Hand-over note, visit to a drone dealer who sells to film crews

They need a small four-rotor camera drone with guards round its propellers, flown through video goggles. Crews fly it indoors and close to people, then outdoors in dry weather. They expect to sell 1,000 a year.

What it has to do:
- Touch a flat wall from any side without a blade reaching it.
- Carry an action camera of up to 160 g on top. Its footage and the pilot camera's must show no rotor shake.
- Hover at least 6 minutes with that camera, on the smaller pack below.
- Thrust at least 4 times the all-up weight.
- Weigh no more than 350 g without pack and action camera.
- Fit a 230 x 230 mm case compartment, antennas fitted.
- Find its position by satellite.
- Take settings over USB with no pack connected.

What it must take:
- Their six-cell packs (22.2 V, 25.2 V full), 1,100 to 1,300 mAh, up to 80 x 40 mm in plan and 220 g, with XT60 plugs. A 20 mm strap holds the pack and gets pulled to 100 N. Plugging in takes a 50 N push.
- Their digital video set. The transmitter is 32.5 x 30.5 x 14.5 mm and 28 g, with M1.6 holes on a 25.5 mm square. Its USB port and card slot must stay reachable. The pilot camera is 20 mm wide, with two M2 side screws 7.5 mm apart on each side. Pilots set its tilt by hand, from level to 30 degrees up, without tools.
- Spare motors and control boards as the dealer stocks them: motors on four M2 screws on a 12 mm circle, boards on M2 at 25.5 mm square.

Pilots change propellers in the field with a pocket hexagon key.

The designer's answer:

**What the brief asks of each rotor**

I budget 280 g for the aircraft. With a 220 g pack and a 160 g camera that makes 660 g, or 6.5 N. On average a rotor hovers at 1.62 N. The action camera sits about 68 mm ahead of centre, clear of the pack, so the front pair carries about two thirds: 2.15 N a rotor, against 1.1 N at the rear. At the brief's mass limit the total is 730 g, and four times that weight is 28.6 N, or 7.2 N a rotor. I design for 9 N at 40,000 rpm. Thrust goes with speed squared, so hover is at 40,000 × √(1.62/9) = 17,000 rpm, or 283 Hz. With the uneven load, the shake to keep from the cameras runs from about 230 to 325 Hz.

Without the action camera, 36 N on 500 g gives 7.3 g. I use 8 g for the small parts.

**Propeller size and side of the arm**

| Choice | Result | Verdict |
|---|---|---|
| 65 mm propellers | Hover current goes as 1/diameter: 7.5 × 90/65 = 10.4 A, 5.1 min on 1,100 mAh | Too short |
| 105 mm propellers | With the same gaps and rims, 233.6 mm over the guard | Too wide for the case |
| 90 mm propellers | About 7.5 A; 1.1 Ah × 0.8 × 60 / 7.5 = 7.0 min | Chosen |
| Propellers above the arms | A pack corner at 20, 40 mm is 32 mm from a motor axis, inside the 45 mm blade radius | Pack needs a tower |
| Propellers below the arms | Pack lies on the plate, and the wake leaves without meeting the arms | Chosen |
| Four separate guard rings | Rims of 51.6 mm radius would overlap at 100.4 mm pitch | Wider aircraft |
| One-piece guard | Neighbouring rims merge | Chosen |

The motors stand 100.4 mm apart each way. The guard's bores are 95 mm, which leaves 2.5 mm at the blade tips.

**One plate carries everything**

The main plate is 3.5 mm phenolic laminate. It insulates, so a chafed battery lead can't short through the frame, and it doesn't screen the antennas. At 10 N a motor, the front arm's 7.1 mm neck, 13 mm from the axis, sees 6 × 10 × 13.2 / (7.07 × 3.5²) = 9 MPa, against roughly 100 MPa. The price is stiffness, far below that of carbon-fibre laminate.

Screw heads lie 0.1 mm under the top face, so the pack lies flat. It sits between two strap rails, 44 mm apart inside. Each rail has an opening of 31 x 3.7 mm. With 100 N spread over the 20 mm strap, the bar's moment is 50 × 15.5 − 50 × 5 = 525 N mm. On 4.5 x 2.4 mm that is about 120 MPa, against a yield of about 500 MPa for 7075-T6.

**A guard that is also the landing gear**

The rings stand from 4.5 to 18 mm above the floor, and the blades turn inside that height. Four feet reach the floor. Forked spokes tie each ring to a pad clamped between arm and motor. The ring wall is 2.2 mm, with outer slots 4.2 mm high. The transmitter sits in the central bay, turned 45 degrees so that its ports face an 8 mm high window in the front right ring's wall.

**Torque from battery to blade**

- Need: 0.015 N m in hover, and 0.015 × (40/17)² = 0.083 N m at 40,000 rpm.
- Motor: a direct-drive outrunner of 2,650 rpm/V gives 60/(2π × 2650) = 3.6 mN m/A. That is 23 A at full speed, within the 25 A that the stator takes in bursts. Hover needs about 4 A, against 11 A steady. At 40,000 rpm the back voltage is 15.1 V of the 22.2 V. No gearing is needed.
- Bearings: two 683s in the motor base. A collar on the shaft passes thrust into the lower one, which bears on a shoulder of the base.
- Propeller: a 1.5 mm pilot centres it and two M2 screws drive it, so neither sense of rotation loosens it. I estimate 24 MPa at the blade root, against 62 MPa yield. That leaves out fatigue: repeated full-throttle bursts have to be tested, and the root thickened if it cracks.

**Keeping 283 Hz out of two cameras**

The pilot camera and its mount weigh about 12 g. They hang on four hollow silicone balls of about 0.9 N/mm each: √(4 × 900 / 0.012) / 2π = 87 Hz. About a tenth of the shake passes at 283 Hz, and a sixth at 230 Hz. Two squeezed rubber washers hold the tilt by friction, and slot ends stop it at 0 and 30 degrees.

The action camera rides on a separate 2 mm platform on four rubber barrels. Six M1.6 holes take the camera's own base, which isn't part of the aircraft.

**Materials and processes at 1,000 a year**

| Pieces | Material | Process and what it asks |
|---|---|---|
| Main plate, platform, bottom plate | Phenolic laminate | Routed; rounded inner corners |
| Guard | PC | Injection moulded with four slides; drafted walls; inner windows milled afterwards |
| Propellers | PC | Injection moulded; 0.5 mm trailing edge so that it fills |
| Tail, antenna, GPS, capacitor and receiver holders; side inserts | TPU | Injection moulded; soft enough to grip and strip |
| Camera mount, plug surround | PA12 | Powder printed; no tool |
| Platform dampers | Natural rubber | Pressed in a mould |
| Camera dampers, board grommets | Silicone | Pressed in a mould |
| Strap rails | 7075-T6 | Milled |
| Posts | 7075-T6 | Turned, knurled |
| Motor bases, bell caps | 7075-T6 | Turned, then milled |
| Flux rings | S235 | Turned; steel carries the magnets' flux |
| Shafts | 420 stainless | Turned, hardened, ground |
| Control board | FR4 | Etched, placed, reflowed |

Bought: stators, magnets, bearings, video set, GPS, receiver, antennas, capacitor, plug and fasteners. Most screws that could shake loose have a dry nylon patch, because liquid locker crazes polycarbonate.

**Wiring**

One board holds the flight side and all four motor bridges. It hangs in grommets under the plate. Its USB socket stands on an ear at the plate's right edge and powers the processors, receiver and GPS, but not the motors or the video set. Three leads run under each arm in a sleeve. A 14 AWG pair comes from the plug. GPS and video antenna leads are tied to it on the centre line, above the 10.4 mm gap between left and right discs.

**Building and servicing it**

1. Fit press nuts, posts, rails, plug and holders to the plate.
2. Hang the board and solder the battery pair and capacitor.
3. Hang the camera; fit platform and tail parts.
4. Slide the guard over the long posts, hold the motors under its pads and screw them on from above.
5. Solder the motor leads from below, through the open bay.
6. Close the bay with the transmitter on its bottom plate. Propellers go on last.

With the bottom plate off, a motor's leads can be unsoldered and the motor changed. The board's corners reach past the bay, so changing it means taking off the motors and the guard too. A propeller takes two screws.

**Check against the brief**

| Target | Verdict |
|---|---|
| Blades clear of a flat wall | Met at a touch: rings enclose them in height, 2.5 mm at the tips. How far a ring gives in a bump is to be tested. A thin stick can pass a slot |
| 160 g camera, no shake | Carried once its own base is added; shake to be tested, as platform stiffness is not yet measured |
| Pilot camera, no shake | To be tested; 87 Hz worked out |
| 6 min hover | 7.0 min estimated at 660 g, 6.6 min if the aircraft comes out at 308 g; the uneven load takes about 4 % off; to be tested |
| Thrust 4 times weight | All four at full pull: 36/7.2 = 5.0 at 730 g. Held level, the front pair sets the limit: 18/0.66/6.5 = 4.2 at 660 g, but about 3.9 at 730 g, a miss: the aircraft has to stay under about 320 g, or the front rotors must pull more. Plug and board bear full pull for seconds at most. Thin; to be tested |
| 350 g | Met: 280 g budget; adding up volumes and catalogue weights gives about 308 g |
| 230 x 230 mm | Met: 204 wide, 208 long over the leaning antenna |
| Satellite position | GPS fitted at the tail; reception to be tested |
| USB set-up without a pack | Met: the socket feeds the processors, receiver and GPS |
| Pack, strap, 100 N | Met: 89 mm between plug surround and platform, 44 mm between rails; a rail's bar sees 120 of about 500 MPa |
| XT60, 50 N push | Screws met: two M2.5 take 25 N each, about 7 MPa. How plate and guard bend under the push has still to be worked out |
| Video set, ports | Met, with a blade turned aside; the card lies 7 mm behind the ring's inner face and needs tweezers |
| Tilt 0 to 30 degrees by hand | Range met; friction to be tested |
| Spare motors and boards | Hole patterns met: 12 mm circle, 25.5 mm square. A board change is slow, as the guard has to come off. I must ask whether the stocked motors share this propeller seat, and the boards this outline and USB place |
| Propellers changed with a pocket key | Met: two hexagon-socket M2 screws each, reached from below |

**Trade-offs and open points**

- The board has no heat sink. At full throttle it makes more heat than still air can carry away. It is meant for hover and bursts of seconds; its temperature in flight must be measured, and a heat sink added if those overheat it.
- Full throttle may draw 100 A for seconds through a plug rated 60 A, and the battery lead has no fuse. Pulling the plug is the only isolation; the dealer has yet to be asked about that. The control board's firmware so far only measures current and voltage, and warns the pilot before the cells run down. It must also cut the throttle back to a current that plug, bridges and motors all carry steadily, after a set time or sooner if the board runs hot. At the motors' steady 11 A a rotor still pulls 9 × 11/23 = 4.3 N, twice what a front one needs in hover; the bridges may allow less. That current and both limits have to be found on the bench before release. A spare board needs the same firmware and limits before it flies.
- Arm resonance in phenolic laminate must be measured before the flight controller is tuned.
- The motors have no seals, so this stays a dry-weather aircraft.

design.py (build123d, millimetres) builds the pieces and their assembly, and ends with product, the parts list, where each made piece names the folder of its shop programs. Its other words: bodies: what moves as one, the first standing still; joins: how the copies of a body hold; joints: a tree, each at 0 in the pose drawn; holds_by: the pair that keeps a setting, or hand, or load; stops: copies that meet at the end of a range; cables: drawn only; order: each copy with the way it comes from, and how far; show: about six seconds of the product at work; carries: the load of its use; yearly: how many are made in a year; spec: the ratings, loads, sizes and flows of such a product; drives: what moves each axis; tools: tool points with their payload; balances: it walks, flies, swims or balances; tolerances: datums, sizes and fits that matter, by piece. Part 1 of 2:

FILE: design.py
"""A 3.5-inch pusher cinewhoop: x to its right, y to its nose, z up from the floor."""
import math
from functools import cache

from build123d import *


# ---- Layout
MOTOR_XY = 50.2
QUARTERS = [(1, 1), (-1, 1), (-1, -1), (1, -1)]
ROTORS = ["front right", "front left", "rear left", "rear right"]
BLADE_ANGLES = [16, 153, -29, -40]
SIDES = (1, -1)
PLATE_TOP, PLATE_T = 33, 3.5
PLATE_Z = PLATE_TOP - PLATE_T
M2_CLEAR, M25_CLEAR, SINK_D, SINK_DEPTH = 2.2, 2.7, 4, 1.4  # the heads lie 0.1 under the battery deck
SCREW_SEAT = PLATE_TOP - SINK_DEPTH
NUT_H, NUT_FLATS = 1.6, 4
MOTOR_HOLES = [(6, 0), (0, 6), (-6, 0), (0, -6)]  # M2 on the 12 mm motor circle
MOTOR_SCREWS = [(sx * MOTOR_XY + x, sy * MOTOR_XY + y) for sx, sy in QUARTERS for x, y in MOTOR_HOLES]
STACK_PITCH = 25.5  # the 25.5 mm whoop stack pattern
STACK_HOLES = [(sx * STACK_PITCH / 2, sy * STACK_PITCH / 2) for sx, sy in QUARTERS]
LONG_POSTS = [(24.4, 1.9), (0, 26.8), (-24.4, 1.9), (0, -33)]
SHORT_POSTS = [(s * 23.6, 93.5) for s in SIDES]
LONG_POST_D, LONG_POST_L, SHORT_POST_D, SHORT_POST_L, POST_THREAD, POST_CHAMFER = 3.3, 25, 4, 11.5, 6.4, 0.2

PLATE_EDGE = [(5.6, 54.2, 2), (14.1, 69.3, 3), (14.1, 96.3, 2.5), (27.6, 97.4, 3.5), (26.8, 90.5, 4), (38.4, 43.4, 1.2), (48, 53), (53, 48), (29.3, 24.3, 6),
              (29.3, 3, 3), (24.3, -2, 3), (24.3, -12.5, 3), (28.6, -17, 2), (28.8, -21, 3), (53.2, -47.2), (47.4, -53), (37.2, -42.8, 2), (14, -55.6, 6)]
PLATE_WINDOWS = [[(15.4, -22.3, 1.5), (15.4, -47.6, 1.5), (33.6, -38.4, 1.3)],
                 [(4.3, -25.4, 1.1), (4.3, -38.4, 1.5), (8.8, -43.2, 1.1), (10.2, -32.5, 1.5)],
                 [(14, 32, 1.1), (17.6, 39.5, 1.5), (15.6, 47.5, 1.1), (12, 46, 1.1), (11.2, 38.5, 1.5)],
                 [(31.4, 53.6, 1.1), (27, 72, 1.1), (24.2, 60, 1.5)]]
ARROW_WINDOW = [(0, 33.8, 3), (6.8, 31, 1.1), (6.8, 35.4, 1.1), (3.2, 36.6, 1), (2, 43, 1.2)]
GILL, GILL_YS = [(22, -3.4, 1.2), (27, -0.6, 1.2), (27, 3.4, 1.2), (22, 0.6, 1.2)], (10.3, 26, 33.7, 41.4)
BOARD_WINDOW, CROSS_SLOT, CROSS_SLOT_Y, SIDE_SLOT, SIDE_SLOT_X, ROUTER_R = (12, 18, 1.5), (17.6, 3.2), 21, (3.3, 17.6, 1.2), 17, 1.2
PLATFORM_EDGE = [(0, 55.6, 5), (29, 43.8, 5.6), (23.2, 69.5, 40), (29, 89.4, 5), (21.2, 93.8, 5), (10.7, 81, 3), (10.7, 70.3, 2)]
PLATFORM_WINDOW = [(16, 74.8, 1.1), (19.8, 72.8, 1.1), (19.3, 66, 20), (20.4, 58.6, 1.1), (16, 62, 2)]
PLATFORM_SLOT, PLATFORM_SLOT_Y, M16_CLEAR = (15, 3.4, 1.2), 62.8, 1.8
EDGE_CHAMFER = 0.3
BOTTOM_T, BOTTOM_LOBE, VENT, VENT_PITCH, VENTS = 1.5, 3.5, (18, 3), 5.5, 4

# ---- Guard
GUARD_TOP, GUARD_Z = PLATE_Z - SHORT_POST_L, PLATE_Z - LONG_POST_L
BORE_R, WALL_R, RIM_R, RIM_T, RIM_EDGE = 47.5, 49.7, 51.6, 2.1, 0.8
BORE_PARTING, DRAFT, SMALL_DRAFT = 15, 1, 0.6
FIN_ANGLE, SHOULDER_ANGLE = 39.5, -43
FIN_START, BOSS_START, BOSS_CREST, BOSS_END = 34, 114, (118.5, 123.8), 128  # degrees round the front right ring
FOOT_ROOT, FOOT_TIP = (50.7, 2.8, 6), (52.1, 1.2, 1.7)  # radius from the motor, and the half axes of its ellipse
RIM_PLAN = dict(r=RIM_R, fin=55.4, shoulder=55.8, boss=54.2, waist=83.4, slit=(0.6, 54.6))
WALL_PLAN = dict(r=WALL_R, fin=53, shoulder=53.4, boss=53.2, waist=82.6, slit=(1.1, 53.8))
SLOT_Z, SLOT_H, SLOT_FACE = 11.4, 4.2, MOTOR_XY + RIM_R + 1
SIDE_SLOTS = [(-29.5, -6), (-2.7, 0), (3.4, 28.6)]  # along y from the motor's axis
END_SLOTS = [(12.7, 35.4), (7, 9.7), (-20, 4.2), (-41.5, -30.5)]  # along x from the motor's axis
INNER_WINDOWS = [(260, 278), (167, 182), (212, 232)]  # degrees round the front right bore
PORT_ARC, PORT_H = (220, 230), 8  # under the front right arm the window is higher, for a USB plug and the memory card
WINDOW_CUTTER, WINDOW_REACH, WINDOW_H = 10, 3, 4  # round ends from a T-slot cutter
POCKET_R, POCKET_END, BAY_END, POCKET_FLOOR, RIB_T = 48.9, 80, 52, 6.5, 1.5
SIDE_RIBS = (41, 62)
POCKET_CORNER, FLOOR_FILLET = 1.1, 0.8  # half a wall or more, so that a knock finds no notch
TOWER_D, TOWER_BORE, TOWER_DRAFT = 6, 3.9, 0.25  # at the top; the bore clears a post's knurl by 0.2 a side and widens downward
PAD_T, PAD_WALL, PAD_GAP, PAD_HOLE = 3, 1.2, 0.15, 6
PAD_Z = PLATE_Z - PAD_T
LOBE_R, CLOVER_R, ARM_HALF = 3, 9, 4.4
SPOKE_OFFSET, SPOKE_W, STEM_W, SPOKE_FLARE = 16.3, 4.2, 4.8, 1.4
INSERT_Z, INSERT_SEAT, INSERT_LIP, INSERT_GAP, INSERT_WALL = 12.4, (13, 3.4, 1.2), 0.9, 0.2, 0.65

# ---- Strap rails, camera platform, camera
RAIL_X, RAIL_L, RAIL_W, RAIL_H, RAIL_LEG, RAIL_BAR, RAIL_HOLE_Y, RAIL_THREAD = 24.3, 43, 4.5, 6.4, 6, 2.7, 18.2, 4.2
RAIL_SLOPE, RAIL_GROOVE, RAIL_END_R, RAIL_ROOT_R, RAIL_EDGE = (3, 30), (21, 2, 0.3), 1.8, 1.5, 0.4
RAIL_SCREWS = [(sx * RAIL_X, sy * RAIL_HOLE_Y) for sx, sy in QUARTERS]
DAMPERS = [(s * 22, y) for y in (53, 86) for s in SIDES]
DAMPER_D, DAMPER_H, DAMPER_BELLY, DAMPER_NECK, DAMPER_BORE, PLATFORM_T, PRESS_NUT_HOLE = 10.5, 10.25, 6.8, 6.5, 3.1, 2, 4.2
PLATFORM_Z, DAMPER_SQUEEZE = PLATE_TOP + DAMPER_BELLY, 0.25  # the screws are driven until their tips are flush with the nuts
PRESS_NUT_D, PRESS_NUT_H, PRESS_NUT_BITE = 5.6, 1.5, 0.08
PLATFORM_HOLES = [(s * x, y) for x, y in ((15, 57.5), (12.5, 68), (15, 77)) for s in SIDES]
BALLS = [(s * x, y) for x, y in ((17.4, 91.5), (14.6, 62.8)) for s in SIDES]
BALL_D, BALL_H, BALL_NECK, BALL_BORE, BALL_SINK_D, BALL_SINK, FOOT_T = 6.4, 5, 3, 1.4, 5, 1, 1.5
BALL_WALL, BALL_MOUTH, BALL_LIP_D, BALL_LIP = 0.55, 3.6, 5.8, 0.6  # the mould's core is stripped through the mouth
FOOT_HOLE = BALL_MOUTH + 2 * BALL_WALL
MOUNT_Z = PLATE_Z - BALL_H - FOOT_T
CAMERA_W, CHEEK_T = 20, 1.7  # the 20 mm camera bay
# Shoulder screws seat on the camera. At the pivots they squeeze rubber washers by a quarter, so the tilt holds by friction and needs no key
SHOULDER_D, SHOULDER_HOLE, PIVOT_SHOULDER, SLOT_SHOULDER, SHOULDER_THREAD, WASHER_D, WASHER_T = 3, 3.2, 2.5, 2, 2.2, 4.5, 2
WASHER_SQUEEZE, WASHER_SEAT_D = 0.5, 6.5
WASHER_SEAT_T = PIVOT_SHOULDER - WASHER_T + WASHER_SQUEEZE  # what is left of the cheek under a washer
CAMERA_PIVOT, CAMERA_TILT, CAMERA_RANGE, CAMERA_HOLE_PITCH = (0, 84.4, 36.1), 15, 15, 7.5
CAMERA_AXIS, CAMERA_FRONT, CAMERA_THREAD = -2, 7.3, 2.8
CAMERA_FACE, CAMERA_SEAM, SEAM, HOOD_R, PETAL_R, BARREL_R = 4.2, 1.6, 0.3, 10.3, 10, 7.4

# ---- Tail
PLUG_Y, PLUG_W, PLUG_D, PLUG_SCREW_X, PLUG_PIN_X, PLUG_FLANGE = -51.2, 15.6, 8.2, 10.5, 3.6, 3  # XT60
SURROUND_T, SURROUND_SINK, HOLDER_TAB = 3, 1.1, 1.7
# The plug's nuts tighten on spacers, through the soft tabs; washers spread their load over the plug's flange
TAB_SPACER_D, TAB_SPACER_L, PLUG_WASHER_D, PLUG_WASHER_T = 3.5, 1.5, 6, 0.5
SURROUND_EDGE = [(10.8, -6, 1), (14, -3.2, 1), (14, 3.2, 1), (10.8, 6, 1)]
PLUG_WASHER_Z = PLATE_Z - PLUG_FLANGE - PLUG_WASHER_T
TAB_Z = PLUG_WASHER_Z - HOLDER_TAB
TAIL_END, TAIL_HALF, TAIL_SCREW_X, TAIL_SCREW_Y, TAIL_TAB, TAIL_BODY, TAB_FRONT = -65.5, 8.5, 5, -61.7, 2, 6.5, -58
T_BASE, T_AXIS, T_LEAN, T_RING_D, T_SHOULDER_D, T_STEM = 3.5, (0, -70.2, 46.2), 12, 9, 4.5, 7.6
T_MOUNT_Z, T_RING_OUT, T_RING_EDGE = PLATE_TOP + TAIL_TAB, 11.8, 1.4
PLUG_SCREWS = [(s * PLUG_SCREW_X, PLUG_Y) for s in SIDES]
TAIL_SCREWS = [(s * TAIL_SCREW_X, TAIL_SCREW_Y) for s in SIDES]
MAST_FOOT, MAST_LEAN, MAST_D, SOCKET_L, MAST_LEAD_HOLE, MAST_LEAD_L = (0, -69.6, 31.2), 40.6, 3.4, 10, 2, 6
# The GPS holder is clamped at its angle on assembly; its cross screw is no working axis.
GPS_HINGE, GPS_TILT, GPS_SIZE, GPS_H, GPS_MIDDLE, GPS_Z, EAR_OUT = (0, -73.2, 28.5), 28, 20, 6.6, -14.8, 1, 9.5
CAP_D, CAP_L, CAP_AT = 8, 16, (12.5, -45.6, 23.8)
RECEIVER, RECEIVER_AT, RECEIVER_LEAD_X, RECEIVER_LEAD_HOLE = (11, 17, 3.2), (-14, -45.6, 26.2), -3.4, 2.2
CUP_WALL, CUP_DEPTH, GRIP = 1.2, 8, 0.4
TIE_AT, TIE_LOOP, TIE_W, TIE_T, TIE_HEAD = (0, -43.5, 21.8), (10.7, 4.7, 1.7), 1.8, 0.8, (3.4, 3.2, 2.6)

# ---- Control board and video unit
BOARD_W, BOARD_REAR, BOARD_T, BOARD_HOLE, BOARD_CORNERS = 40, -26.5, 1.6, 3.2, (4, 1.5)
GROMMET_D, GROMMET_H, GROMMET_BORE = 4.6, 6, 2.04
GROMMET_Z, GROMMET_SQUEEZE = PLATE_Z - NUT_H - GROMMET_H, 0.6
BOARD_Z = GROMMET_Z + (GROMMET_H - BOARD_T) / 2
# Motor, battery and capacitor leads go into plated holes from below, where the open bay lets an iron reach them
PHASE_PAD_X, PHASE_PAD_YS, BATTERY_PAD, BATTERY_HOLE, CAP_PAD_Y, CAP_PITCH = 18.2, (7.55, 3.45, -0.65), (4.6, -23.2), 2.5, -24.8, 3.5
SOCKETS = {"video": (7, 16.7, 0), "receiver and GPS": (-13.2, -22.9, 180)}  # JST SH under the board: x, y, turn
USB_MOUTH, USB_EAR = (24, -8.75), 12  # a USB-C socket and the boot button stand on an ear, in the notch of the plate's right edge
VIDEO_UNIT, VIDEO_TURN, VIDEO_THREAD = (32.5, 30.5, 14.5), 45, 7.5
VIDEO_HOLES = [(STACK_PITCH / math.sqrt(2) * x, STACK_PITCH / math.sqrt(2) * y) for x, y in ((1, 0), (0, 1), (-1, 0), (0, -1))]

# ---- Motor 2105.5 and propeller
BASE_D, BASE_FLANGE, BASE_SHOULDER_D, BASE_L, BASE_BORE, BASE_SCALLOP = 16.4, 2.5, 9.6, 11.7, 6, (10.3, 4)
BEARING_BORE, BEARING_D, BEARING_W, SPACER_T = 3, 7, 3, 0.5  # 683 bearing
BEARING_SEAT_D, JOURNAL_D, END_FLOAT = BEARING_D - 0.01, BEARING_BORE - 0.01, 0.1  # the outer rings are pressed (N7); the shaft slides in by hand (f5)
STATOR_D, STATOR_H, STATOR_BORE, TEETH, TOOTH_W, COIL_OVERHANG = 21, 5.5, 8.6, 12, 1.5, 1.5
GLUE_GAP, SPIGOT_GAP = 0.04, 0.02
STATOR_Z = PAD_Z - BASE_L
BELL_D, RING_H, MAGNETS, MAGNET_W, MAGNET_H = 24.8, 7.6, 14, 3.95, 6.2
RING_BORE, MAGNET_T = 22.9, 0.75  # the flux ring's wall carries the magnets' flux under 1.7 T
COMB_H, COMB_SLOT = 1.2, 4  # teeth on the cap space the magnets and lengthen the flux ring's spigot
PUTTY_T, PUTTY_H, PUTTY_ARC = 0.9, 1.2, 16
CAP_H, CAP_SEAT, CAP_WEB, CAP_RIM, CAP_HUB_D, CAP_INSIDE_D, COLLAR_T = 3.2, 0.6, 1.7, 2.2, 9.2, 21.4, 0.4
CAP_WINDOWS, CAP_WINDOW_R, CAP_WINDOW_ARC, CAP_BEVEL = 6, (6.2, 10.5), 42, (1.6, 1)
BELL_Z = STATOR_Z - COLLAR_T - CAP_H
SHAFT_SEAT_D, SHAFT_PRESS, PILOT_D, PILOT_L, COLLAR_D, SHAFT_THREAD = 2, 0.02, 1.48, 3.5, 4, 4.4  # the cap is pressed on, H7/s6
SHAFT_TOP = PAD_Z - SPACER_T - BELL_Z + END_FLOAT
PROP_D, HUB_D, HUB_H, PROP_BORE, PROP_HOLE, PROP_SCREW_X = 90, 10, 4.5, 1.55, 2.1, 2.5  # T-mount hub: 1.5 pilot, two M2 at 5 mm
# Blade sections: radius, leading edge (y, z), trailing edge (y, z), thickness.
# At 40,000 rpm a blade pulls 340 N, in line with its root; with the bending from its thrust the root bears 24 MPa.
BLADE = [(3, (3.9, -2.1), (-3.9, -3.8), 3.4), (8, (4.6, -1.6), (-5.6, -4.6), 2.7), (14, (5.8, -0.8), (-8.3, -5.7), 1.8), (21, (7, -0.3), (-10.3, -6), 1.35),
         (29, (6.8, -0.3), (-8.7, -5.4), 1.3), (37, (5.9, -0.5), (-6.9, -4.2), 1.25), (45.5, (4.2, -0.9), (-5.8, -3.4), 1.25)]
AIRFOIL = [(0, 0), (0, 1), (0.2, 1.1), (0.85, 1.3), (1, 0)]  # control points: shares of the chord, and of the thickness
BACK_SHARE, BLADE_START = 0.7, 90
BLADE_LAND = 0.5  # the trailing edge is thick enough to fill
PROP_SCREWS = [(s * PROP_SCREW_X, 0) for s in SIDES]
# One well sinks the gate's scar under the hub's seat, and its twin keeps the balance; the floor is that of the drill which trims the sprue
GATE_WELLS, WELL_MOUTH, WELL_D, WELL_DEPTH, WELL_POINT = [(0, s * 2.9) for s in SIDES], 2.4, 2, 0.5, 0.6
HUB_HOLES = [(PROP_BORE, (0, 0)), *[(PROP_HOLE, place) for place in PROP_SCREWS]]
LEAD_D, SLEEVE_AT, SLEEVE_L, SLEEVE_H = 1.3, 21.5, 13, 2.1

UP = (Align.CENTER, Align.CENTER, Align.MIN)
DOWN = (Align.CENTER, Align.CENTER, Align.MAX)
CUT = Mode.SUBTRACT


def polar(r, angle, centre=(0, 0)):
    return (centre[0] + r * math.cos(math.radians(angle)), centre[1] + r * math.sin(math.radians(angle)))


def nearest(shape, point):
    return min(shape.vertices(), key=lambda v: math.dist((v.X, v.Y), point[:2]))


def rounded(points):
    """A polygon; a third number at a corner is its radius."""
    with BuildSketch() as sketch:
        Polygon(*[p[:2] for p in points], align=None)
        for p in points:
            if len(p) > 2:
                fillet(nearest(sketch, p), p[2])
    return sketch.sketch


def flipped(points):
    return [(-p[0], *p[1:]) for p in reversed(points)]


def symmetric(points):
    """The polygon of which the points are the right half."""
    return rounded(points + flipped([p for p in points if p[0]]))


def section(points):
    """A half section (radius, height), ready to revolve about z."""
    return Plane.XZ * rounded(points)


def pad(w, h, r):
    return rounded([(sx * w / 2, sy * h / 2, r) for sx, sy in QUARTERS])


def disc(d):
    with BuildSketch() as sketch:
        Circle(d / 2)
    return sketch.sketch


def sector(r0, r1, arc, radius=0):
    with BuildSketch() as sketch:
        Circle(r1)
        Circle(r0, mode=CUT)
        Polygon((0, 0), polar(2 * r1, -arc / 2), polar(2 * r1, arc / 2), align=None, mode=Mode.INTERSECT)
        if radius:
            fillet(sketch.vertices(), radius)
    return sketch.sketch


def arc_slot(centre, r, start, arc, width):
    with BuildSketch() as sketch:
        with BuildLine(mode=Mode.PRIVATE) as path:
            CenterArc(centre, r, start, arc)
        SlotArc(path.edge(), width)
    return sketch.sketch


def inner_corners(sketch):
    """The corners at which a sketch's outline turns inward."""
    edges = sketch.faces()[0].outer_wire().order_edges()
    turns = [(b @ 0, (a % 1).cross(b % 0).Z) for a, b in zip(edges, edges[1:] + edges[:1])]
    ring = [e @ t for e in edges for t in (0, 0.5)]
    sense = math.copysign(1, sum(p.cross(q).Z for p, q in zip(ring, ring[1:] + ring[:1])))
    return [nearest(sketch, tuple(p)) for p, turn in turns if turn * sense < -0.05]


# ---------------------------------------------------------------- Carbon plates
@cache
def clover(grow=0):
    """The end of the front right arm, about the motor's axis."""
    with BuildSketch() as sketch:
        Circle(CLOVER_R + grow)
        Rectangle(20, 20, align=(Align.MIN, Align.MIN), mode=Mode.INTERSECT)
        Circle(6.2 + grow)
        with Locations(*MOTOR_HOLES):
            Circle(LOBE_R + grow)
        fillet(inner_corners(sketch.sketch), 3 - grow)
    return sketch.sketch


@cache
def main_plate_plan():
    gills = [[(x, y + at_y, r) for x, y, r in GILL] for at_y in GILL_YS]
    with BuildSketch() as plan:
        add(symmetric([*PLATE_EDGE, (TAIL_HALF, TAIL_END + 6, 3), (TAIL_HALF, TAIL_END, 2.5)]))
        for k, (sx, sy) in enumerate(QUARTERS):
            add(Pos(sx * MOTOR_XY, sy * MOTOR_XY) * Rot(Z=90 * k) * clover())
        fillet(inner_corners(plan.sketch), ROUTER_R)
        for window in PLATE_WINDOWS + gills:
            add([rounded(window), rounded(flipped(window))], mode=CUT)
        add(symmetric(ARROW_WINDOW), mode=CUT)
        RectangleRounded(*BOARD_WINDOW, mode=CUT)
        with GridLocations(0, 2 * CROSS_SLOT_Y, 1, 2):
            SlotOverall(*CROSS_SLOT, mode=CUT)
        with GridLocations(2 * SIDE_SLOT_X, 0, 2, 1):
            RectangleRounded(*SIDE_SLOT, mode=CUT)
        with Locations((0, PLUG_Y)):
            RectangleRounded(PLUG_W + 0.5, PLUG_D + 0.5, 1.1, mode=CUT)
    return plan.sketch


SUNK_HOLES = MOTOR_SCREWS + STACK_HOLES + LONG_POSTS + SHORT_POSTS
MAIN_PLATE_HOLES = {M2_CLEAR: SUNK_HOLES + RAIL_SCREWS + TAIL_SCREWS, M25_CLEAR: PLUG_SCREWS, BALL_NECK: BALLS, PRESS_NUT_HOLE: DAMPERS}
COUNTERBORES = [(SINK_D, SINK_DEPTH, SUNK_HOLES), (BALL_SINK_D, BALL_SINK, BALLS)]
PLATFORM_DRILLED = {M16_CLEAR: PLATFORM_HOLES}
BOTTOM_PLATE_HOLES = {M16_CLEAR: VIDEO_HOLES, M2_CLEAR: LONG_POSTS}


def drilled_plate(plan, thickness, holes, edge=0):
    with BuildPart() as plate:
        extrude(plan, thickness)
        if edge:
            chamfer(plate.faces().sort_by(Axis.Z)[-1].outer_wire().edges(), edge)
        for d, places in holes.items():
            with Locations(*places):
                Cylinder(d / 2, thickness, align=UP, mode=CUT)
    return plate.part


def make_main_plate():
    with BuildPart() as plate:
        add(drilled_plate(main_plate_plan(), PLATE_T, MAIN_PLATE_HOLES, EDGE_CHAMFER))
        for d, depth, places in COUNTERBORES:
            with Locations(*[(x, y, PLATE_T) for x, y in places]):
                Cylinder(d / 2, depth, align=DOWN, mode=CUT)
    return plate.part


@cache
def platform_plan():
    with BuildSketch() as plan:
        add(symmetric(PLATFORM_EDGE))
        add([rounded(PLATFORM_WINDOW), rounded(flipped(PLATFORM_WINDOW))], mode=CUT)
        with Locations((0, PLATFORM_SLOT_Y)):
            RectangleRounded(*PLATFORM_SLOT, mode=CUT)
        with Locations(*DAMPERS):
            Circle(DAMPER_NECK / 2, mode=CUT)
    return plan.sketch


def make_camera_platform():
    return drilled_plate(platform_plan(), PLATFORM_T, PLATFORM_DRILLED, EDGE_CHAMFER)


@cache
def bottom_plate_plan():
    """It follows the four rings and reaches past the long posts"""
    (side, side_y), (_, front), _, (_, rear) = LONG_POSTS
    with BuildSketch() as plan:
        add(symmetric([(6.2, front + BOTTOM_LOBE, 3), (16.2, 16.2, 45), (side + BOTTOM_LOBE, side_y + 5.6, 3), (side + BOTTOM_LOBE, side_y - 9.4, 3), (15.6, -15.6, 45), (3.6, rear - BOTTOM_LOBE, 3)]))
        with Locations(Rot(Z=VIDEO_TURN)), GridLocations(0, VENT_PITCH, 1, VENTS):
            SlotOverall(*VENT, mode=CUT)
    return plan.sketch


def make_bottom_plate():
    return drilled_plate(bottom_plate_plan(), BOTTOM_T, BOTTOM_PLATE_HOLES)


# ---------------------------------------------------------------- Guard
RING = (MOTOR_XY, MOTOR_XY)
LEAN = math.tan(math.radians(DRAFT))


def guard_plan(r, fin, shoulder, boss, waist, slit):
    """The front right quarter of the guard's outline at a ring radius r."""
    at = lambda radius, angle: polar(radius, angle, RING)
    tangent = lambda tip: math.degrees(math.acos(r / tip))
    last = 180 - math.degrees(math.acos((MOTOR_XY - slit[0]) / r))
    arcs = [(SHOULDER_ANGLE + tangent(shoulder), FIN_START), (FIN_ANGLE + tangent(fin), BOSS_START), (BOSS_END, last)]
    ends = [(at(r, a), at(r, (a + b) / 2), at(r, b)) for a, b in arcs]
    recess, crest = (waist + 0.8, 10.4), [at(boss, angle) for angle in BOSS_CREST]
    with BuildSketch() as plan:
        with BuildLine():
            for arc in ends:
                ThreePointArc(*arc)
            Polyline(ends[0][2], at(fin, FIN_ANGLE), ends[1][0])
            Polyline(ends[1][2], *crest, ends[2][0])
            Polyline(ends[2][2], slit, (0, slit[1]), (0, 0), (waist, 0), (waist, 4), recess, at(shoulder, SHOULDER_ANGLE), ends[0][0])
        make_face()
        for corner, radius in ((at(fin, FIN_ANGLE), 2), (ends[0][2], 3), (at(shoulder, SHOULDER_ANGLE), 1.5), (recess, 3), (crest[0], 2.5), (crest[1], 2),
                               (ends[1][2], 2), (ends[2][0], 2), (ends[2][2], 3), ((waist, 4), 30)):
            fillet(nearest(plan, corner), radius)
    return plan.sketch


def under_spokes():
    """Section of the room under the pad and the spokes, down through the ring's bore."""
    with BuildSketch(Plane.XZ) as room:
        with BuildLine():
            Polyline((BORE_R, BORE_PARTING), (BORE_R + (BORE_PARTING + 1) * LEAN, -1), (0, -1), (0, PAD_Z), (15, PAD_Z))
            TangentArc((15, PAD_Z), (BORE_R, BORE_PARTING), tangent=(1, 0))
        make_face()
    return room.sketch


def spoke_fork(grow=0, draft=DRAFT):
    """The forked spoke as an upright prism with its draft, about the motor's axis. It flares into the pad and into the ring."""
    near, far, half = SPOKE_OFFSET - SPOKE_W / 2 - grow, SPOKE_OFFSET + SPOKE_W / 2 + grow, (STEM_W + 2 * grow) / math.sqrt(2)
    at_ring = lambda y, past: (math.sqrt((BORE_R + past) ** 2 - y ** 2), y)
    stem, spread = (CLOVER_R + 3.5) / math.sqrt(2), 2 * SPOKE_FLARE
    branch = [(half + 2 * spread, 0), (stem + half / 2, stem - half / 2, 3), (near + half, near, 6),
              (*at_ring(near, -1.4), 3), (*at_ring(near - SPOKE_FLARE, 0.6), 2), (52, near - SPOKE_FLARE),
              (52, far + SPOKE_FLARE), (*at_ring(far + SPOKE_FLARE, 0.6), 2), (*at_ring(far, -1.4), 3)]
    with BuildPart() as fork:
        with BuildSketch(Plane.XY.offset(BORE_PARTING - 1)):
            add(rounded([*branch, (far, far, 2), *[(y, x, *r) for x, y, *r in reversed(branch)]]))
        extrude(amount=21, taper=draft)
    return fork.part


@cache
def spider():
    """The motor pad and its forked spoke, about the motor's axis."""
    with BuildPart() as part:
        add(spoke_fork())
        with BuildSketch(Plane.XZ):
            with BuildLine():
                Polyline((WALL_R + 0.8, GUARD_TOP - 0.4), (WALL_R + 0.8, 16.6), (BORE_R + 1, 16.6), (BORE_R + 1, 10), (0, 10), (0, PLATE_TOP), (11.5, PLATE_TOP))
                TangentArc((11.5, PLATE_TOP), (WALL_R + 0.8, GUARD_TOP - 0.4), tangent=(1, 0))
            make_face()
        revolve(axis=Axis.Z, mode=Mode.INTERSECT)
        crown = part.faces().filter_by(lambda f: f.geom_type in (GeomType.TORUS, GeomType.REVOLUTION) or f.center().Z > PLATE_TOP - 0.01)
        fillet([e for e in crown.edges() if e.geom_type != GeomType.CIRCLE and 6 < math.hypot(e.center().X, e.center().Y) < BORE_R], 0.9)
        loft([Pos(Z=z) * clover(PAD_GAP + PAD_WALL + more) for z, more in ((PAD_Z - 1, 0.1), (PLATE_TOP - 0.55, 0), (PLATE_TOP, -0.4))], ruled=True)
        loft([Pos(Z=PLATE_Z) * clover(PAD_GAP), Pos(Z=PLATE_TOP + 1) * clover(PAD_GAP + 0.06)], ruled=True, mode=CUT)
        with BuildSketch(Plane.XY.offset(PLATE_Z)):
            Rectangle(14, 2 * (ARM_HALF + 0.4), rotation=225, align=(Align.MIN, Align.CENTER))
        extrude(amount=PLATE_T + 1, taper=-SMALL_DRAFT, mode=CUT)
        with Locations((0, 0, PAD_Z)):
            Cylinder(PAD_HOLE / 2, 8, mode=CUT)
            with Locations(*MOTOR_HOLES):
                Cylinder(M2_CLEAR / 2, 8, mode=CUT)
    return part.part


def slot_core(plane, across, height, depth):
    """The steel of a slide that leaves a slot: it narrows inward from the plane."""
    with BuildPart() as core:
        with BuildSketch(plane):
            RectangleRounded(across, height, 0.9)
        extrude(amount=-depth, taper=SMALL_DRAFT)
    return core.part


@cache
def guard_rim():
    with BuildPart() as rim:
        extrude(guard_plan(**RIM_PLAN), RIM_T)
        fillet([e for e in rim.edges().filter_by(Plane.XY) if min(e.center().X, e.center().Y) > RIM_PLAN["slit"][0] - 0.01], RIM_EDGE)
    return rim.part


def waist_pockets():
    """The room between the rings, less the ribs that cross it: the central bay first, then the pockets of the right waist."""
    with BuildSketch() as room:
        Polygon((0, 0), (POCKET_END, 0), (POCKET_END, 14), (14, BAY_END), (0, BAY_END), align=None)
        mirror(about=Plane.XZ)
        mirror(about=Plane.YZ)
        with GridLocations(2 * MOTOR_XY, 2 * MOTOR_XY, 2, 2):
            Circle(POCKET_R, mode=CUT)
        with Locations(*[(s * x, 0) for x in (LONG_POSTS[0][0], *SIDE_RIBS) for s in SIDES]):
            Rectangle(RIB_T, 40, mode=CUT)
        with Locations(LONG_POSTS[1], LONG_POSTS[3]):
            Rectangle(40, RIB_T, mode=CUT)
        fillet(room.vertices(), POCKET_CORNER)
    return room.faces().filter_by(lambda f: f.center().X > -1).sort_by(SortBy.AREA, reverse=True)


def over_bore():
    """Section of the ring's bore above its narrowest line."""
    return section([(0, BORE_PARTING), (BORE_R, BORE_PARTING), (BORE_R + 0.1, GUARD_TOP - 0.4), (BORE_R + 0.5, GUARD_TOP), (0, GUARD_TOP)])


def revolved(half_section):
    with BuildPart() as part:
        revolve(half_section, Axis.Z)
    return part.part


@cache
def guard_quarter():
    with BuildPart() as part:
        with Locations((0, 0, GUARD_Z), (0, 0, GUARD_TOP - RIM_T)):
            add(guard_rim())
        extrude(Pos(Z=GUARD_Z + RIM_T / 2) * guard_plan(**WALL_PLAN), GUARD_TOP - GUARD_Z - RIM_T)
        for (r, *halves), lead, z in ((FOOT_ROOT, 1.5, GUARD_Z + RIM_T / 2), (FOOT_TIP, 1, 0)):
            with BuildSketch(Plane((*polar(r, FIN_ANGLE + lead, RING), z))):
                Ellipse(*halves, rotation=FIN_ANGLE + 4)
        loft()
        with Locations(RING):
            add(revolved(over_bore()), mode=CUT)
            add(spider())
            add(revolved(under_spokes()), mode=CUT)
        for a, b in SIDE_SLOTS:
            add(slot_core(Plane((SLOT_FACE, MOTOR_XY + (a + b) / 2, SLOT_Z), (0, 1, 0), (1, 0, 0)), b - a, SLOT_H + 0.1, 19), mode=CUT)
        for a, b in END_SLOTS:
            add(slot_core(Plane((MOTOR_XY + (a + b) / 2, SLOT_FACE, SLOT_Z), (-1, 0, 0), (0, 1, 0)), b - a, SLOT_H + 0.1, 31 if b < -30 else 22), mode=CUT)
        w, h, depth = INSERT_SEAT
        add(slot_core(Plane((WALL_PLAN["waist"] + 1, 0, INSERT_Z), (0, 1, 0), (1, 0, 0)), w + 0.1, h + 0.1, depth + 1), mode=CUT)
    return part.part


def guard_cores():
    """What the mould's steel leaves free between the rings and in the bosses, on the right side."""
    bay, *pockets = waist_pockets()
    with BuildPart() as cores:
        for pocket in pockets:
            extrude(Pos(Z=GUARD_TOP) * pocket, GUARD_TOP - POCKET_FLOOR, dir=(0, 0, -1), taper=SMALL_DRAFT)
        fillet(cores.edges().group_by(Axis.Z)[0], FLOOR_FILLET)
        extrude(Pos(Z=GUARD_TOP) * bay, GUARD_TOP - GUARD_Z + 1, dir=(0, 0, -1), taper=SMALL_DRAFT)
        x, y = SHORT_POSTS[0]
        with Locations((x, y, GUARD_Z)):
            Cone(M2_CLEAR / 2, M2_CLEAR / 2 + 0.13, GUARD_TOP - GUARD_Z, align=UP)
        with Locations((x, -y, GUARD_Z)):  # the rear bosses are cored from below
            Cone(M2_CLEAR / 2 + 0.13, M2_CLEAR / 2, GUARD_TOP - GUARD_Z - RIM_T, align=UP)
    return cores.part


WINDOW_PATH_R = BORE_R + WINDOW_REACH - WINDOW_CUTTER / 2


def make_guard(windows=True):
    """Without its inner windows it is the guard as it leaves the mould."""
    with BuildPart() as guard:
        add(guard_quarter())
        if windows:
            with BuildSketch(Plane.XY.offset(SLOT_Z - WINDOW_H / 2)):
                add([arc_slot(RING, WINDOW_PATH_R, a, b - a, WINDOW_CUTTER) for a, b in INNER_WINDOWS])
            extrude(amount=WINDOW_H, mode=CUT)
        mirror(about=Plane.XZ)
        add(guard_cores(), mode=CUT)
        mirror(about=Plane.YZ)
        if windows:
            start, end = PORT_ARC
            extrude(Pos(Z=SLOT_Z) * arc_slot(RING, WINDOW_PATH_R, start, end - start, WINDOW_CUTTER), PORT_H / 2, both=True, mode=CUT)
        with Locations(*[(x, y, GUARD_Z) for x, y in LONG_POSTS]):
            Cone(TOWER_D / 2 + TOWER_DRAFT, TOWER_D / 2, LONG_POST_L, align=UP)
            Cone(TOWER_BORE / 2 + TOWER_DRAFT, TOWER_BORE / 2, LONG_POST_L, align=UP, mode=CUT)
    return guard.part


def make_side_insert():
    """A bumper; x = 0 is the face of the waist's wall."""
    w, h, depth = INSERT_SEAT
    with BuildPart() as insert:
        with BuildSketch(Plane.YZ.offset(-depth)):  # the hollow spigot in the wall's recess
            RectangleRounded(w, h, 1)
            RectangleRounded(w - 2 * INSERT_WALL, h - 2 * INSERT_WALL, 0.4, mode=CUT)
        extrude(amount=depth + INSERT_GAP)
        with BuildSketch(Plane.YZ.offset(INSERT_GAP)):
            RectangleRounded(w + 1.4, h + 1.6, 2.2)
        extrude(amount=INSERT_LIP)
        fillet(insert.faces().sort_by(Axis.X)[-1].edges(), 0.5)
    return insert.part


# ---------------------------------------------------------------- Rails, posts and dampers
def rail_profile():
    half, (run, angle) = RAIL_L / 2, RAIL_SLOPE
    drop = run * math.tan(math.radians(angle))
    return symmetric([(half - RAIL_LEG, RAIL_H - RAIL_BAR, RAIL_ROOT_R), (half - RAIL_LEG, 0), (half, 0), (half, RAIL_H - drop), (half - run, RAIL_H)])


def make_strap_rail():
    length, width, depth = RAIL_GROOVE
    with BuildPart() as rail:
        extrude(Plane.YZ * rail_profile(), RAIL_W / 2, both=True)
        extrude(pad(RAIL_W, RAIL_L, RAIL_END_R), RAIL_H, mode=Mode.INTERSECT)
        extrude(Plane.XZ * symmetric([(RAIL_W / 2 + RAIL_H - RAIL_EDGE, 0), (RAIL_W / 2 - RAIL_EDGE - 1, RAIL_H + 1)]), RAIL_L, both=True, mode=Mode.INTERSECT)
        with BuildSketch(Plane.XY.offset(RAIL_H)):
            SlotOverall(length, width, rotation=90)
        extrude(amount=-depth, mode=CUT)
        with Locations((0, RAIL_HOLE_Y), (0, -RAIL_HOLE_Y)):
            Cylinder(1, RAIL_THREAD, align=UP, mode=CUT)
    return rail.part


def post(d, length, through):
    """The knurl is rolled on the lathe and not drawn"""
    with BuildPart() as part:
        Cylinder(d / 2, length, align=UP)
        chamfer(part.edges().filter_by(GeomType.CIRCLE), POST_CHAMFER)
        Cylinder(1, length if through else POST_THREAD, align=UP, mode=CUT)
        with Locations((0, 0, length)):
            Cylinder(1, POST_THREAD, align=DOWN, mode=CUT)
    return part.part


def make_long_post():
    return post(LONG_POST_D, LONG_POST_L, False)


def make_short_post():
    return post(SHORT_POST_D, SHORT_POST_L, True)


def make_platform_damper():
    groove, bore = DAMPER_BELLY + PLATFORM_T, DAMPER_BORE / 2
    with BuildPart() as damper:
        with BuildSketch(Plane.XZ):
            with BuildLine():
                Polyline((4.4, DAMPER_BELLY), (DAMPER_NECK / 2, DAMPER_BELLY), (DAMPER_NECK / 2, groove), (4.3, groove))
                ThreePointArc((4.3, groove), (4.7, (groove + DAMPER_H) / 2), (4.3, DAMPER_H))
                Polyline((4.3, DAMPER_H), (bore, DAMPER_H), (bore, 0), (4.4, 0))
                ThreePointArc((4.4, 0), (DAMPER_D / 2, DAMPER_BELLY / 2), (4.4, DAMPER_BELLY))
            make_face()
        revolve(axis=Axis.Z)
    return damper.part


BALL_CENTRE = (BALL_LIP - BALL_H) / 2


def ball_hollow():
    """Half section of the room inside a camera damper."""
    r, low, high = BALL_D / 2 - BALL_WALL, -BALL_H - FOOT_T - BALL_LIP, PLATE_T
    with BuildSketch(Plane.XZ) as room:
        with Locations((0, BALL_CENTRE)):
            Circle(r)
        Polygon((0, -BALL_WALL), (r, -BALL_WALL), (r, low), (0, low), align=None, mode=Mode.INTERSECT)
        Polygon((0, low), (BALL_MOUTH / 2, low), (BALL_MOUTH / 2, BALL_CENTRE), (BALL_BORE / 2, BALL_CENTRE), (BALL_BORE / 2, high), (0, high), align=None)
    return room.sketch


def make_camera_damper():
    """A thin hollow ball of 30 Shore A silicone between two necks; z = 0 is the underside of the main plate.
    Each gives 0.9 N/mm, so the 12 g on four of them bounce at 85 Hz, under a third of the rotors' 283 Hz in hover."""
    neck, head, lip, foot, seat, low = BALL_NECK / 2, BALL_SINK_D / 2 - 0.2, BALL_LIP_D / 2, FOOT_HOLE / 2, PLATE_T - BALL_SINK, -BALL_H - FOOT_T
    shoulder = math.sqrt((BALL_D / 2) ** 2 - BALL_CENTRE ** 2)
    with BuildPart() as damper:
        with BuildSketch(Plane.XZ):
            with BuildLine():
                Polyline((shoulder, 0), (neck, 0), (neck, seat), (head, seat), (head - 0.2, PLATE_T), (0, PLATE_T), (0, low - BALL_LIP), (lip - 0.3, low - BALL_LIP),
                         (lip, low), (foot, low), (foot, -BALL_H), (lip, -BALL_H), (lip, BALL_LIP - BALL_H), (shoulder, BALL_LIP - BALL_H))
                ThreePointArc((shoulder, BALL_LIP - BALL_H), (BALL_D / 2, BALL_CENTRE), (shoulder, 0))
            make_face()
        revolve(axis=Axis.Z)
        revolve(ball_hollow(), Axis.Z, mode=CUT)
    return damper.part


def make_board_grommet():
    low, high, r, bore = (GROMMET_H - BOARD_T) / 2, (GROMMET_H + BOARD_T) / 2, GROMMET_D / 2, GROMMET_BORE / 2
    with BuildPart() as grommet:
        revolve(section([(bore, 0), (r - 0.4, 0), (r, 0.8), (r, low), (BOARD_HOLE / 2, low), (BOARD_HOLE / 2, high),
                         (r, high), (r, GROMMET_H - 0.8), (r - 0.4, GROMMET_H), (bore, GROMMET_H)]), Axis.Z)
    return grommet.part


# ---------------------------------------------------------------- Mounts
MOUNT_CLEAR = 2.8  # under the platform: room for a strap or a nut, and for both to float
MOUNT_TOP, PIVOT_H = PLATFORM_Z - MOUNT_CLEAR - MOUNT_Z, CAMERA_PIVOT[2] - MOUNT_Z
MOUNT_OUT = CAMERA_W / 2 + CHEEK_T
MOUNT_ROOF, MOUNT_ROOF_END, MOUNT_BACK, MOUNT_FRONT, FOOT_R, PIVOT_BOSS_R = 1.5, 68.4, 55.7, 91.5, 3.8, 3.2
MOUNT_PLAN = [(4.8, MOUNT_BACK, 1.5), (MOUNT_OUT, MOUNT_ROOF_END - 1, 3), (MOUNT_OUT, MOUNT_FRONT + 0.5)]
MOUNT_SIDE = [(MOUNT_BACK - 1, 0), (MOUNT_FRONT, 0), (MOUNT_FRONT, 7, 5), (87.4, MOUNT_TOP), (MOUNT_BACK - 1, MOUNT_TOP)]
FOOT_ROOTS = [(MOUNT_OUT - 1, 87), (7, 64)]


def mount_room():
    """The plan of the camera's room in its mount."""
    return symmetric([(3.6, MOUNT_BACK + 1.8, 1), (CAMERA_W / 2, MOUNT_ROOF_END - 0.6), (CAMERA_W / 2, 100)])


def make_camera_mount():
    """It hangs under the plate on four dampers, and its cheeks hold the camera."""
    pivot = (CAMERA_PIVOT[1], PIVOT_H)
    with BuildPart() as mount:
        extrude(symmetric(MOUNT_PLAN), PIVOT_H + PIVOT_BOSS_R + 1)
        with BuildSketch(Plane.YZ):
            add(rounded(MOUNT_SIDE))
            with Locations(pivot):
                Circle(PIVOT_BOSS_R)
        extrude(amount=MOUNT_OUT + 1, both=True, mode=Mode.INTERSECT)
        with BuildSketch():
            with Locations(*BALLS):
                Circle(FOOT_R)
            for (x, ball_y), (root_x, root_y) in zip(BALLS[::2], FOOT_ROOTS):
                web = [(x + 1, ball_y - 3.6), (x - 1, ball_y + 3.2), (root_x, root_y + 4), (root_x, root_y - 4)]
                add([rounded(web), rounded(flipped(web))])
            with Locations(*BALLS):
                Circle(FOOT_HOLE / 2, mode=CUT)
        extrude(amount=FOOT_T)
        extrude(mount_room(), MOUNT_TOP - MOUNT_ROOF, mode=CUT)
        with Locations((0, MOUNT_ROOF_END, 0)):
            Box(CAMERA_W, 30, 30, align=(Align.CENTER, Align.MIN, Align.MIN), mode=CUT)
        with BuildSketch(Plane.YZ):
            with Locations(pivot):
                Circle(SHOULDER_HOLE / 2)
            add(arc_slot(pivot, CAMERA_HOLE_PITCH, CAMERA_TILT - CAMERA_RANGE - 89.3, 2 * CAMERA_RANGE - 1.4, SHOULDER_HOLE))  # its ends stop the tilt
        extrude(amount=MOUNT_OUT, both=True, mode=CUT)
        for s in SIDES:
            with BuildSketch(Plane.YZ.offset(s * MOUNT_OUT)):
                with Locations(pivot):
                    Circle(WASHER_SEAT_D / 2)
            extrude(amount=s * (WASHER_SEAT_T - CHEEK_T), mode=CUT)
    return mount.part


MAST = Location(MAST_FOOT, (MAST_LEAN, 0, 0))


def make_tail_mount():
    """It lies on the plate's tail, and carries the video antenna's socket and the GPS hinge."""
    _, hinge_y, hinge_z = GPS_HINGE
    with BuildPart() as mount:
        with BuildSketch(Plane.YZ):
            add(rounded([(TAIL_END - 0.1, T_MOUNT_Z), (-68.5, T_MOUNT_Z - 0.6, 2), (hinge_y - 2.2, hinge_z + 1.8), (hinge_y + 0.6, hinge_z - 2.8), (TAIL_END - 0.1, PLATE_Z - 0.6)]))
            with Locations((hinge_y, hinge_z)):
                Circle(2.9)
        extrude(amount=TAIL_BODY, both=True)
        with BuildSketch(Plane.YZ):
            add(rounded([(TAB_FRONT, PLATE_TOP), (TAB_FRONT, T_MOUNT_Z, 0.8), (TAIL_END - 0.1, T_MOUNT_Z), (TAIL_END - 0.1, PLATE_TOP)]))
        extrude(amount=TAIL_HALF, both=True)
        with BuildSketch(Plane.XY.offset(PLATE_TOP)):  # the screws' slots open to the sides
            with Locations(*[(s * (TAIL_SCREW_X + 3), TAIL_SCREW_Y) for s in SIDES]):
                SlotCenterToCenter(6, M2_CLEAR)
        extrude(amount=TAIL_TAB, mode=CUT)
        with Locations(MAST):
            Cylinder(MAST_D / 2 + 1.5, SOCKET_L, align=UP)
            Cylinder((MAST_D - GRIP) / 2, SOCKET_L, align=UP, mode=CUT)
            Cylinder(MAST_LEAD_HOLE / 2, MAST_LEAD_L, align=DOWN, mode=CUT)
        with Locations(Location(GPS_HINGE, (0, 90, 0))):
            Cylinder(M2_CLEAR / 2, 20, mode=CUT)
    return mount.part


T_CHEEK_OUTSIDE = [(9.3, 0), (9.4, T_BASE, 3), (11.2, 7.4, 3), (11.2, 20)]
T_CHEEK_INSIDE = [(9, 20), (9, 8, 3), (7, T_BASE + 0.6), (7, T_BASE - 0.2)]


def make_t_antenna_mount():
    """Its eyes grip the antenna's shoulders."""
    _, y, z = T_AXIS
    high, front, back, r = z - T_MOUNT_Z, TAB_FRONT - 0.4, TAIL_END + 0.5, T_RING_D / 2
    eye = (y, high)
    with BuildPart() as mount:
        with BuildSketch(Plane.YZ):
            add(rounded([(front, 0), (front, T_BASE, 1), (front - 4, T_BASE + 0.8, 4), polar(r - 0.2, 20, eye), polar(r - 0.2, 250, eye), (back, 2.6, 3), (back, 0)]))
        extrude(amount=12, both=True)
        with BuildSketch(Plane.XZ.offset(50)):
            add(symmetric(T_CHEEK_OUTSIDE))
        extrude(amount=30, mode=Mode.INTERSECT)
        with Locations(Location((0, *eye), (0, 90, 0))):
            add(revolved(section([(0, -T_RING_OUT), (r, -T_RING_OUT, T_RING_EDGE), (r, T_RING_OUT, T_RING_EDGE), (0, T_RING_OUT)])))
            Cylinder((T_SHOULDER_D - GRIP) / 2, 2 * T_RING_OUT, mode=CUT)
        extrude(Plane.XZ.offset(50) * symmetric(T_CHEEK_INSIDE), 30, mode=CUT)
        with Locations(*TAIL_SCREWS):
            Cylinder(M2_CLEAR / 2, T_BASE, align=UP, mode=CUT)
    return mount.part


GPS_BOX, GPS_HOLDER_H = (GPS_SIZE + 4.2, GPS_SIZE + 3), GPS_Z + GPS_H + 0.9


def hinge_screw_room(side):
    """The hole through an ear of the GPS holder, with the pocket for the head (right) or the nut (left)."""
    with BuildPart() as room:
        extrude(Plane.YZ.offset(side * TAIL_BODY) * disc(M2_CLEAR), side * 30)
        with BuildSketch(Plane.YZ.offset(side * (EAR_OUT - (1 if side > 0 else NUT_H)))):
            if side > 0:
                Circle(SINK_D / 2 + 0.1)
            else:
                RegularPolygon(NUT_FLATS / 2 + 0.03, 6, major_radius=False)
        extrude(amount=side * 30)
    return room.part

def make_gps_holder():
    """Built about its hinge. The module is pushed in from below, past two beads, up to the lip."""
    with BuildPart() as holder:
        with BuildSketch() as plan:
            with Locations((0, GPS_MIDDLE)):
                Rectangle(*GPS_BOX)
            chamfer(plan.vertices(), 1.2)
        extrude(amount=GPS_HOLDER_H)
        chamfer(holder.faces().sort_by(Axis.Z)[-1].edges(), 0.8)
        with BuildSketch(Plane.YZ.offset(TAIL_BODY)):
            Circle(3.5)
            Polygon((-4, 0), (0, 0), (2.4, 2.5), (-4, 7.4), align=None)
        ear = extrude(amount=EAR_OUT - TAIL_BODY)
        mirror(ear, about=Plane.YZ)
        add([hinge_screw_room(side) for side in SIDES], mode=CUT)
        with Locations((0, GPS_MIDDLE)):
            Box(GPS_SIZE + 0.1, GPS_SIZE + 0.1, GPS_Z + GPS_H, align=UP, mode=CUT)
            Box(GPS_SIZE - 1.6, GPS_SIZE - 1.6, GPS_HOLDER_H, align=UP, mode=CUT)
        with BuildSketch(Plane.XZ.offset(-GPS_MIDDLE)):
            bead = [(GPS_SIZE / 2 + 0.1, 0), (GPS_SIZE / 2 + 0.1, GPS_Z), (GPS_SIZE / 2 - 0.4, GPS_Z), (GPS_SIZE / 2 - 0.4, GPS_Z - 0.3)]
            add([rounded(bead), rounded(flipped(bead))])
        extrude(amount=4, both=True)
    return holder.part


def holder_tab(place):
    """The middle of the tab's underside, from the cup's floor."""
    return math.copysign(PLUG_SCREW_X, place[0]) - place[0], PLUG_Y - place[1], TAB_Z - place[2]


def holder(place, outside, inside):
    """A cup along y on a tab that a plug screw clamps; built about the cup's floor"""
    x, y, z = holder_tab(place)
    with BuildPart() as part:
        extrude(Plane.XZ.offset(CUP_WALL) * outside, -CUP_WALL - CUP_DEPTH)
        extrude(Plane.XZ * inside, -CUP_DEPTH, mode=CUT)
        with BuildSketch(Plane.XY.offset(z)):
            with Locations((x, y)):
                Circle(2.8)
                Rectangle(5.6, -y - 1, align=(Align.CENTER, Align.MIN))
                Circle(TAB_SPACER_D / 2 + 0.05, mode=CUT)
        extrude(amount=HOLDER_TAB)
    return part.part


def capacitor_room():
    return disc(CAP_D - GRIP)


def receiver_room():
    return pad(RECEIVER[0] - GRIP, RECEIVER[2] - GRIP, 0.6)


def make_capacitor_holder():
    return holder(CAP_AT, disc(CAP_D + 2 * CUP_WALL), capacitor_room())


def make_receiver_holder():
    w, _, h = RECEIVER
    with BuildPart() as part:
        add(holder(RECEIVER_AT, pad(w + 2 * CUP_WALL, h + 2 * CUP_WALL, 1.5), receiver_room()))
        with Locations(Location((RECEIVER_LEAD_X, 0, 0), (90, 0, 0))):  # for the antenna lead
            Cylinder(RECEIVER_LEAD_HOLE / 2, 3, mode=CUT)
    return part.part


def plug_section(grow=0):
    """The XT60 shroud: two corners are cut off, so that it mates one way only."""
    x, y = PLUG_W / 2 + grow, PLUG_D / 2 + grow
    return rounded([(-x, -y, 0.9), (x - 2.8, -y, 0.5), (x, -y + 2.6, 0.5), (x, y - 2.6, 0.5), (x - 2.8, y, 0.5), (-x, y, 0.9)])


def make_plug_surround():
    with BuildPart() as surround:
        extrude(symmetric(SURROUND_EDGE), SURROUND_T)
        extrude(plug_section(0.25), SURROUND_T, mode=CUT)
        with Locations(*[(s * PLUG_SCREW_X, 0) for s in SIDES]):
            Cylinder(M25_CLEAR / 2 + 0.1, SURROUND_T, align=UP, mode=CUT)
        with BuildSketch(Plane.XY.offset(SURROUND_T)):
            with Locations(*[(s * (PLUG_SCREW_X - 1), 0) for s in SIDES]):
                SlotCenterToCenter(2, 5.1)
        extrude(amount=-SURROUND_SINK, mode=CUT)
    return surround.part


# ---------------------------------------------------------------- Motor and propeller
def make_motor_base():
    """z = 0 is the face that lies on the guard's pad."""
    seat, r, upper = (STATOR_BORE - GLUE_GAP) / 2, BEARING_SEAT_D / 2, -SPACER_T - BEARING_W
    with BuildPart() as base:
        revolve(section([(r + 0.3, 0), (BASE_D / 2 - 0.3, 0), (BASE_D / 2, -0.3), (BASE_D / 2, -BASE_FLANGE), (BASE_SHOULDER_D / 2, -BASE_FLANGE),
                         (BASE_SHOULDER_D / 2, STATOR_H - BASE_L), (seat, STATOR_H - BASE_L), (seat, 0.25 - BASE_L), (seat - 0.25, -BASE_L),
                         (r + 0.2, -BASE_L), (r, 0.2 - BASE_L), (r, BEARING_W - BASE_L), (BASE_BORE / 2, BEARING_W - BASE_L),
                         (BASE_BORE / 2, upper), (r, upper), (r, -0.3)]), Axis.Z)
        with Locations(*MOTOR_HOLES):
            Cylinder(1, BASE_FLANGE, align=DOWN, mode=CUT)
        with PolarLocations(BASE_SCALLOP[0], 4, 45):
            Cylinder(BASE_SCALLOP[1], BASE_FLANGE, align=DOWN, mode=CUT)
    return base.part


def cap_window():
    return sector(*CAP_WINDOW_R, CAP_WINDOW_ARC, 1.2)


def make_bell_cap():
    """z = 0 is the propeller's seat."""
    spigot, top = (RING_BORE - SPIGOT_GAP) / 2, CAP_H + COMB_H
    with BuildPart() as cap:
        revolve(section([(SHAFT_SEAT_D / 2, 0), (HUB_D / 2, 0), (HUB_D / 2 + CAP_SEAT, CAP_SEAT), (BELL_D / 2 - CAP_BEVEL[0], CAP_SEAT), (BELL_D / 2, CAP_SEAT + CAP_BEVEL[1]),
                         (BELL_D / 2, CAP_RIM), (spigot, CAP_RIM), (spigot, top - 0.2), (spigot - 0.2, top), (CAP_INSIDE_D / 2, top),
                         (CAP_INSIDE_D / 2, CAP_WEB), (CAP_HUB_D / 2, CAP_WEB), (CAP_HUB_D / 2, CAP_H), (SHAFT_SEAT_D / 2, CAP_H)]), Axis.Z)
        with Locations((0, 0, CAP_H)), PolarLocations(spigot, MAGNETS):
            Box(COMB_SLOT, COMB_SLOT, COMB_H, align=UP, mode=CUT)
        with BuildSketch(), PolarLocations(0, CAP_WINDOWS):
            add(cap_window())
        extrude(amount=CAP_WEB, mode=CUT)
        with Locations(*PROP_SCREWS):
            Cylinder(1, CAP_H, align=UP, mode=CUT)
    return cap.part


def make_balancing_putty():
    """Each glued bell is spun on a balancing machine, and putty is laid at its light side until 0.015 g mm or less is left"""
    with BuildPart() as putty:
        extrude(sector(CAP_INSIDE_D / 2 - PUTTY_T, CAP_INSIDE_D / 2, PUTTY_ARC), PUTTY_H)
    return putty.part


def tube(outside, bore, length):
    with BuildPart() as part:
        Cylinder(outside / 2, length, align=UP)
        Cylinder(bore / 2, length, align=UP, mode=CUT)
    return part.part


def make_flux_ring():
    with BuildPart() as ring:
        add(tube(BELL_D, RING_BORE, RING_H))
        chamfer(ring.edges().filter_by(GeomType.CIRCLE).group_by(Axis.Z)[-1], 0.15)
    return ring.part


def shaft_profile():
    """Radius and height: pilot, lead-in, the cap's seat, collar, journal."""
    seat, journal, collar = (SHAFT_SEAT_D + SHAFT_PRESS) / 2, JOURNAL_D / 2, CAP_H + COLLAR_T
    return [(PILOT_D / 2 - 0.2, -PILOT_L), (PILOT_D / 2, 0.2 - PILOT_L), (PILOT_D / 2, 0), (seat, 0.5), (seat, CAP_H), (COLLAR_D / 2, CAP_H),
            (COLLAR_D / 2, collar), (journal, collar), (journal, SHAFT_TOP - 0.15), (journal - 0.15, SHAFT_TOP)]


def make_motor_shaft():
    """z = 0 is the propeller's seat; the collar carries the thrust from the cap to the lower bearing"""
    with BuildPart() as shaft:
        revolve(section([(0, -PILOT_L), *shaft_profile(), (0, SHAFT_TOP)]), Axis.Z)
        with Locations((0, 0, SHAFT_TOP)):
            Cylinder(1, SHAFT_THREAD, align=DOWN, mode=CUT)
    return shaft.part


def make_magnet():
    outer = (RING_BORE - GLUE_GAP) / 2
    with BuildPart() as magnet:
        with BuildSketch():
            add(sector(outer - MAGNET_T, outer, 360 / MAGNETS))
            Rectangle(RING_BORE, MAGNET_W, mode=Mode.INTERSECT)
        extrude(amount=MAGNET_H)
    return magnet.part


def make_stator_core():
    with BuildPart() as core:
        with BuildSketch():
            Circle(5.6)
            with PolarLocations(0, TEETH):
                Rectangle(STATOR_D / 2 - 0.4, TOOTH_W, align=(Align.MIN, Align.CENTER))
                add(sector(STATOR_D / 2 - 0.8, STATOR_D / 2, 23))
            Circle(STATOR_BORE / 2, mode=CUT)
        extrude(amount=STATOR_H)
    return core.part


def coil():
    with BuildPart() as part:
        for x, w, over in ((5.7, 2.8, COIL_OVERHANG - 0.5), (7.6, 3.7, COIL_OVERHANG), (9.3, 4.1, COIL_OVERHANG - 0.3)):
            with BuildSketch(Plane((x, 0, STATOR_H / 2), (0, 1, 0), (1, 0, 0))):
                RectangleRounded(w, STATOR_H + 2 * over, w / 2 - 0.3)
        loft(ruled=True)
        Box(30, TOOTH_W, STATOR_H, align=UP, mode=CUT)
    return part.part


def make_stator_winding():
    """Twelve coils, and the wires that link them round the hub."""
    with BuildPart() as winding:
        with PolarLocations(0, TEETH):
            add(coil())
        with Locations((0, 0, STATOR_H + 0.1)):
            add(tube(12.4, 10.4, 0.6))
    return winding.part


def blade_section(r, lead, trail, t, hand):
    """An airfoil with a round nose, and a land at its trailing edge. hand: 1 turns anticlockwise, seen from above."""
    point = lambda share, rise: Vector(r, hand * (lead[0] + (trail[0] - lead[0]) * share), lead[1] + (trail[1] - lead[1]) * share + rise)
    with BuildLine() as line:
        ends = [Bezier(*[point(share, side * (BLADE_LAND * share + (t - 0.3 * BLADE_LAND) * fullness)) for share, fullness in AIRFOIL]) @ 1 for side in (BACK_SHARE, BACK_SHARE - 1)]
        Line(*ends)
    return Face(line.wire())


def blade(hand):
    with BuildPart() as part:
        loft([blade_section(*row, hand) for row in BLADE])
        Cylinder(PROP_D / 2, 20, mode=Mode.INTERSECT)
    return part.part
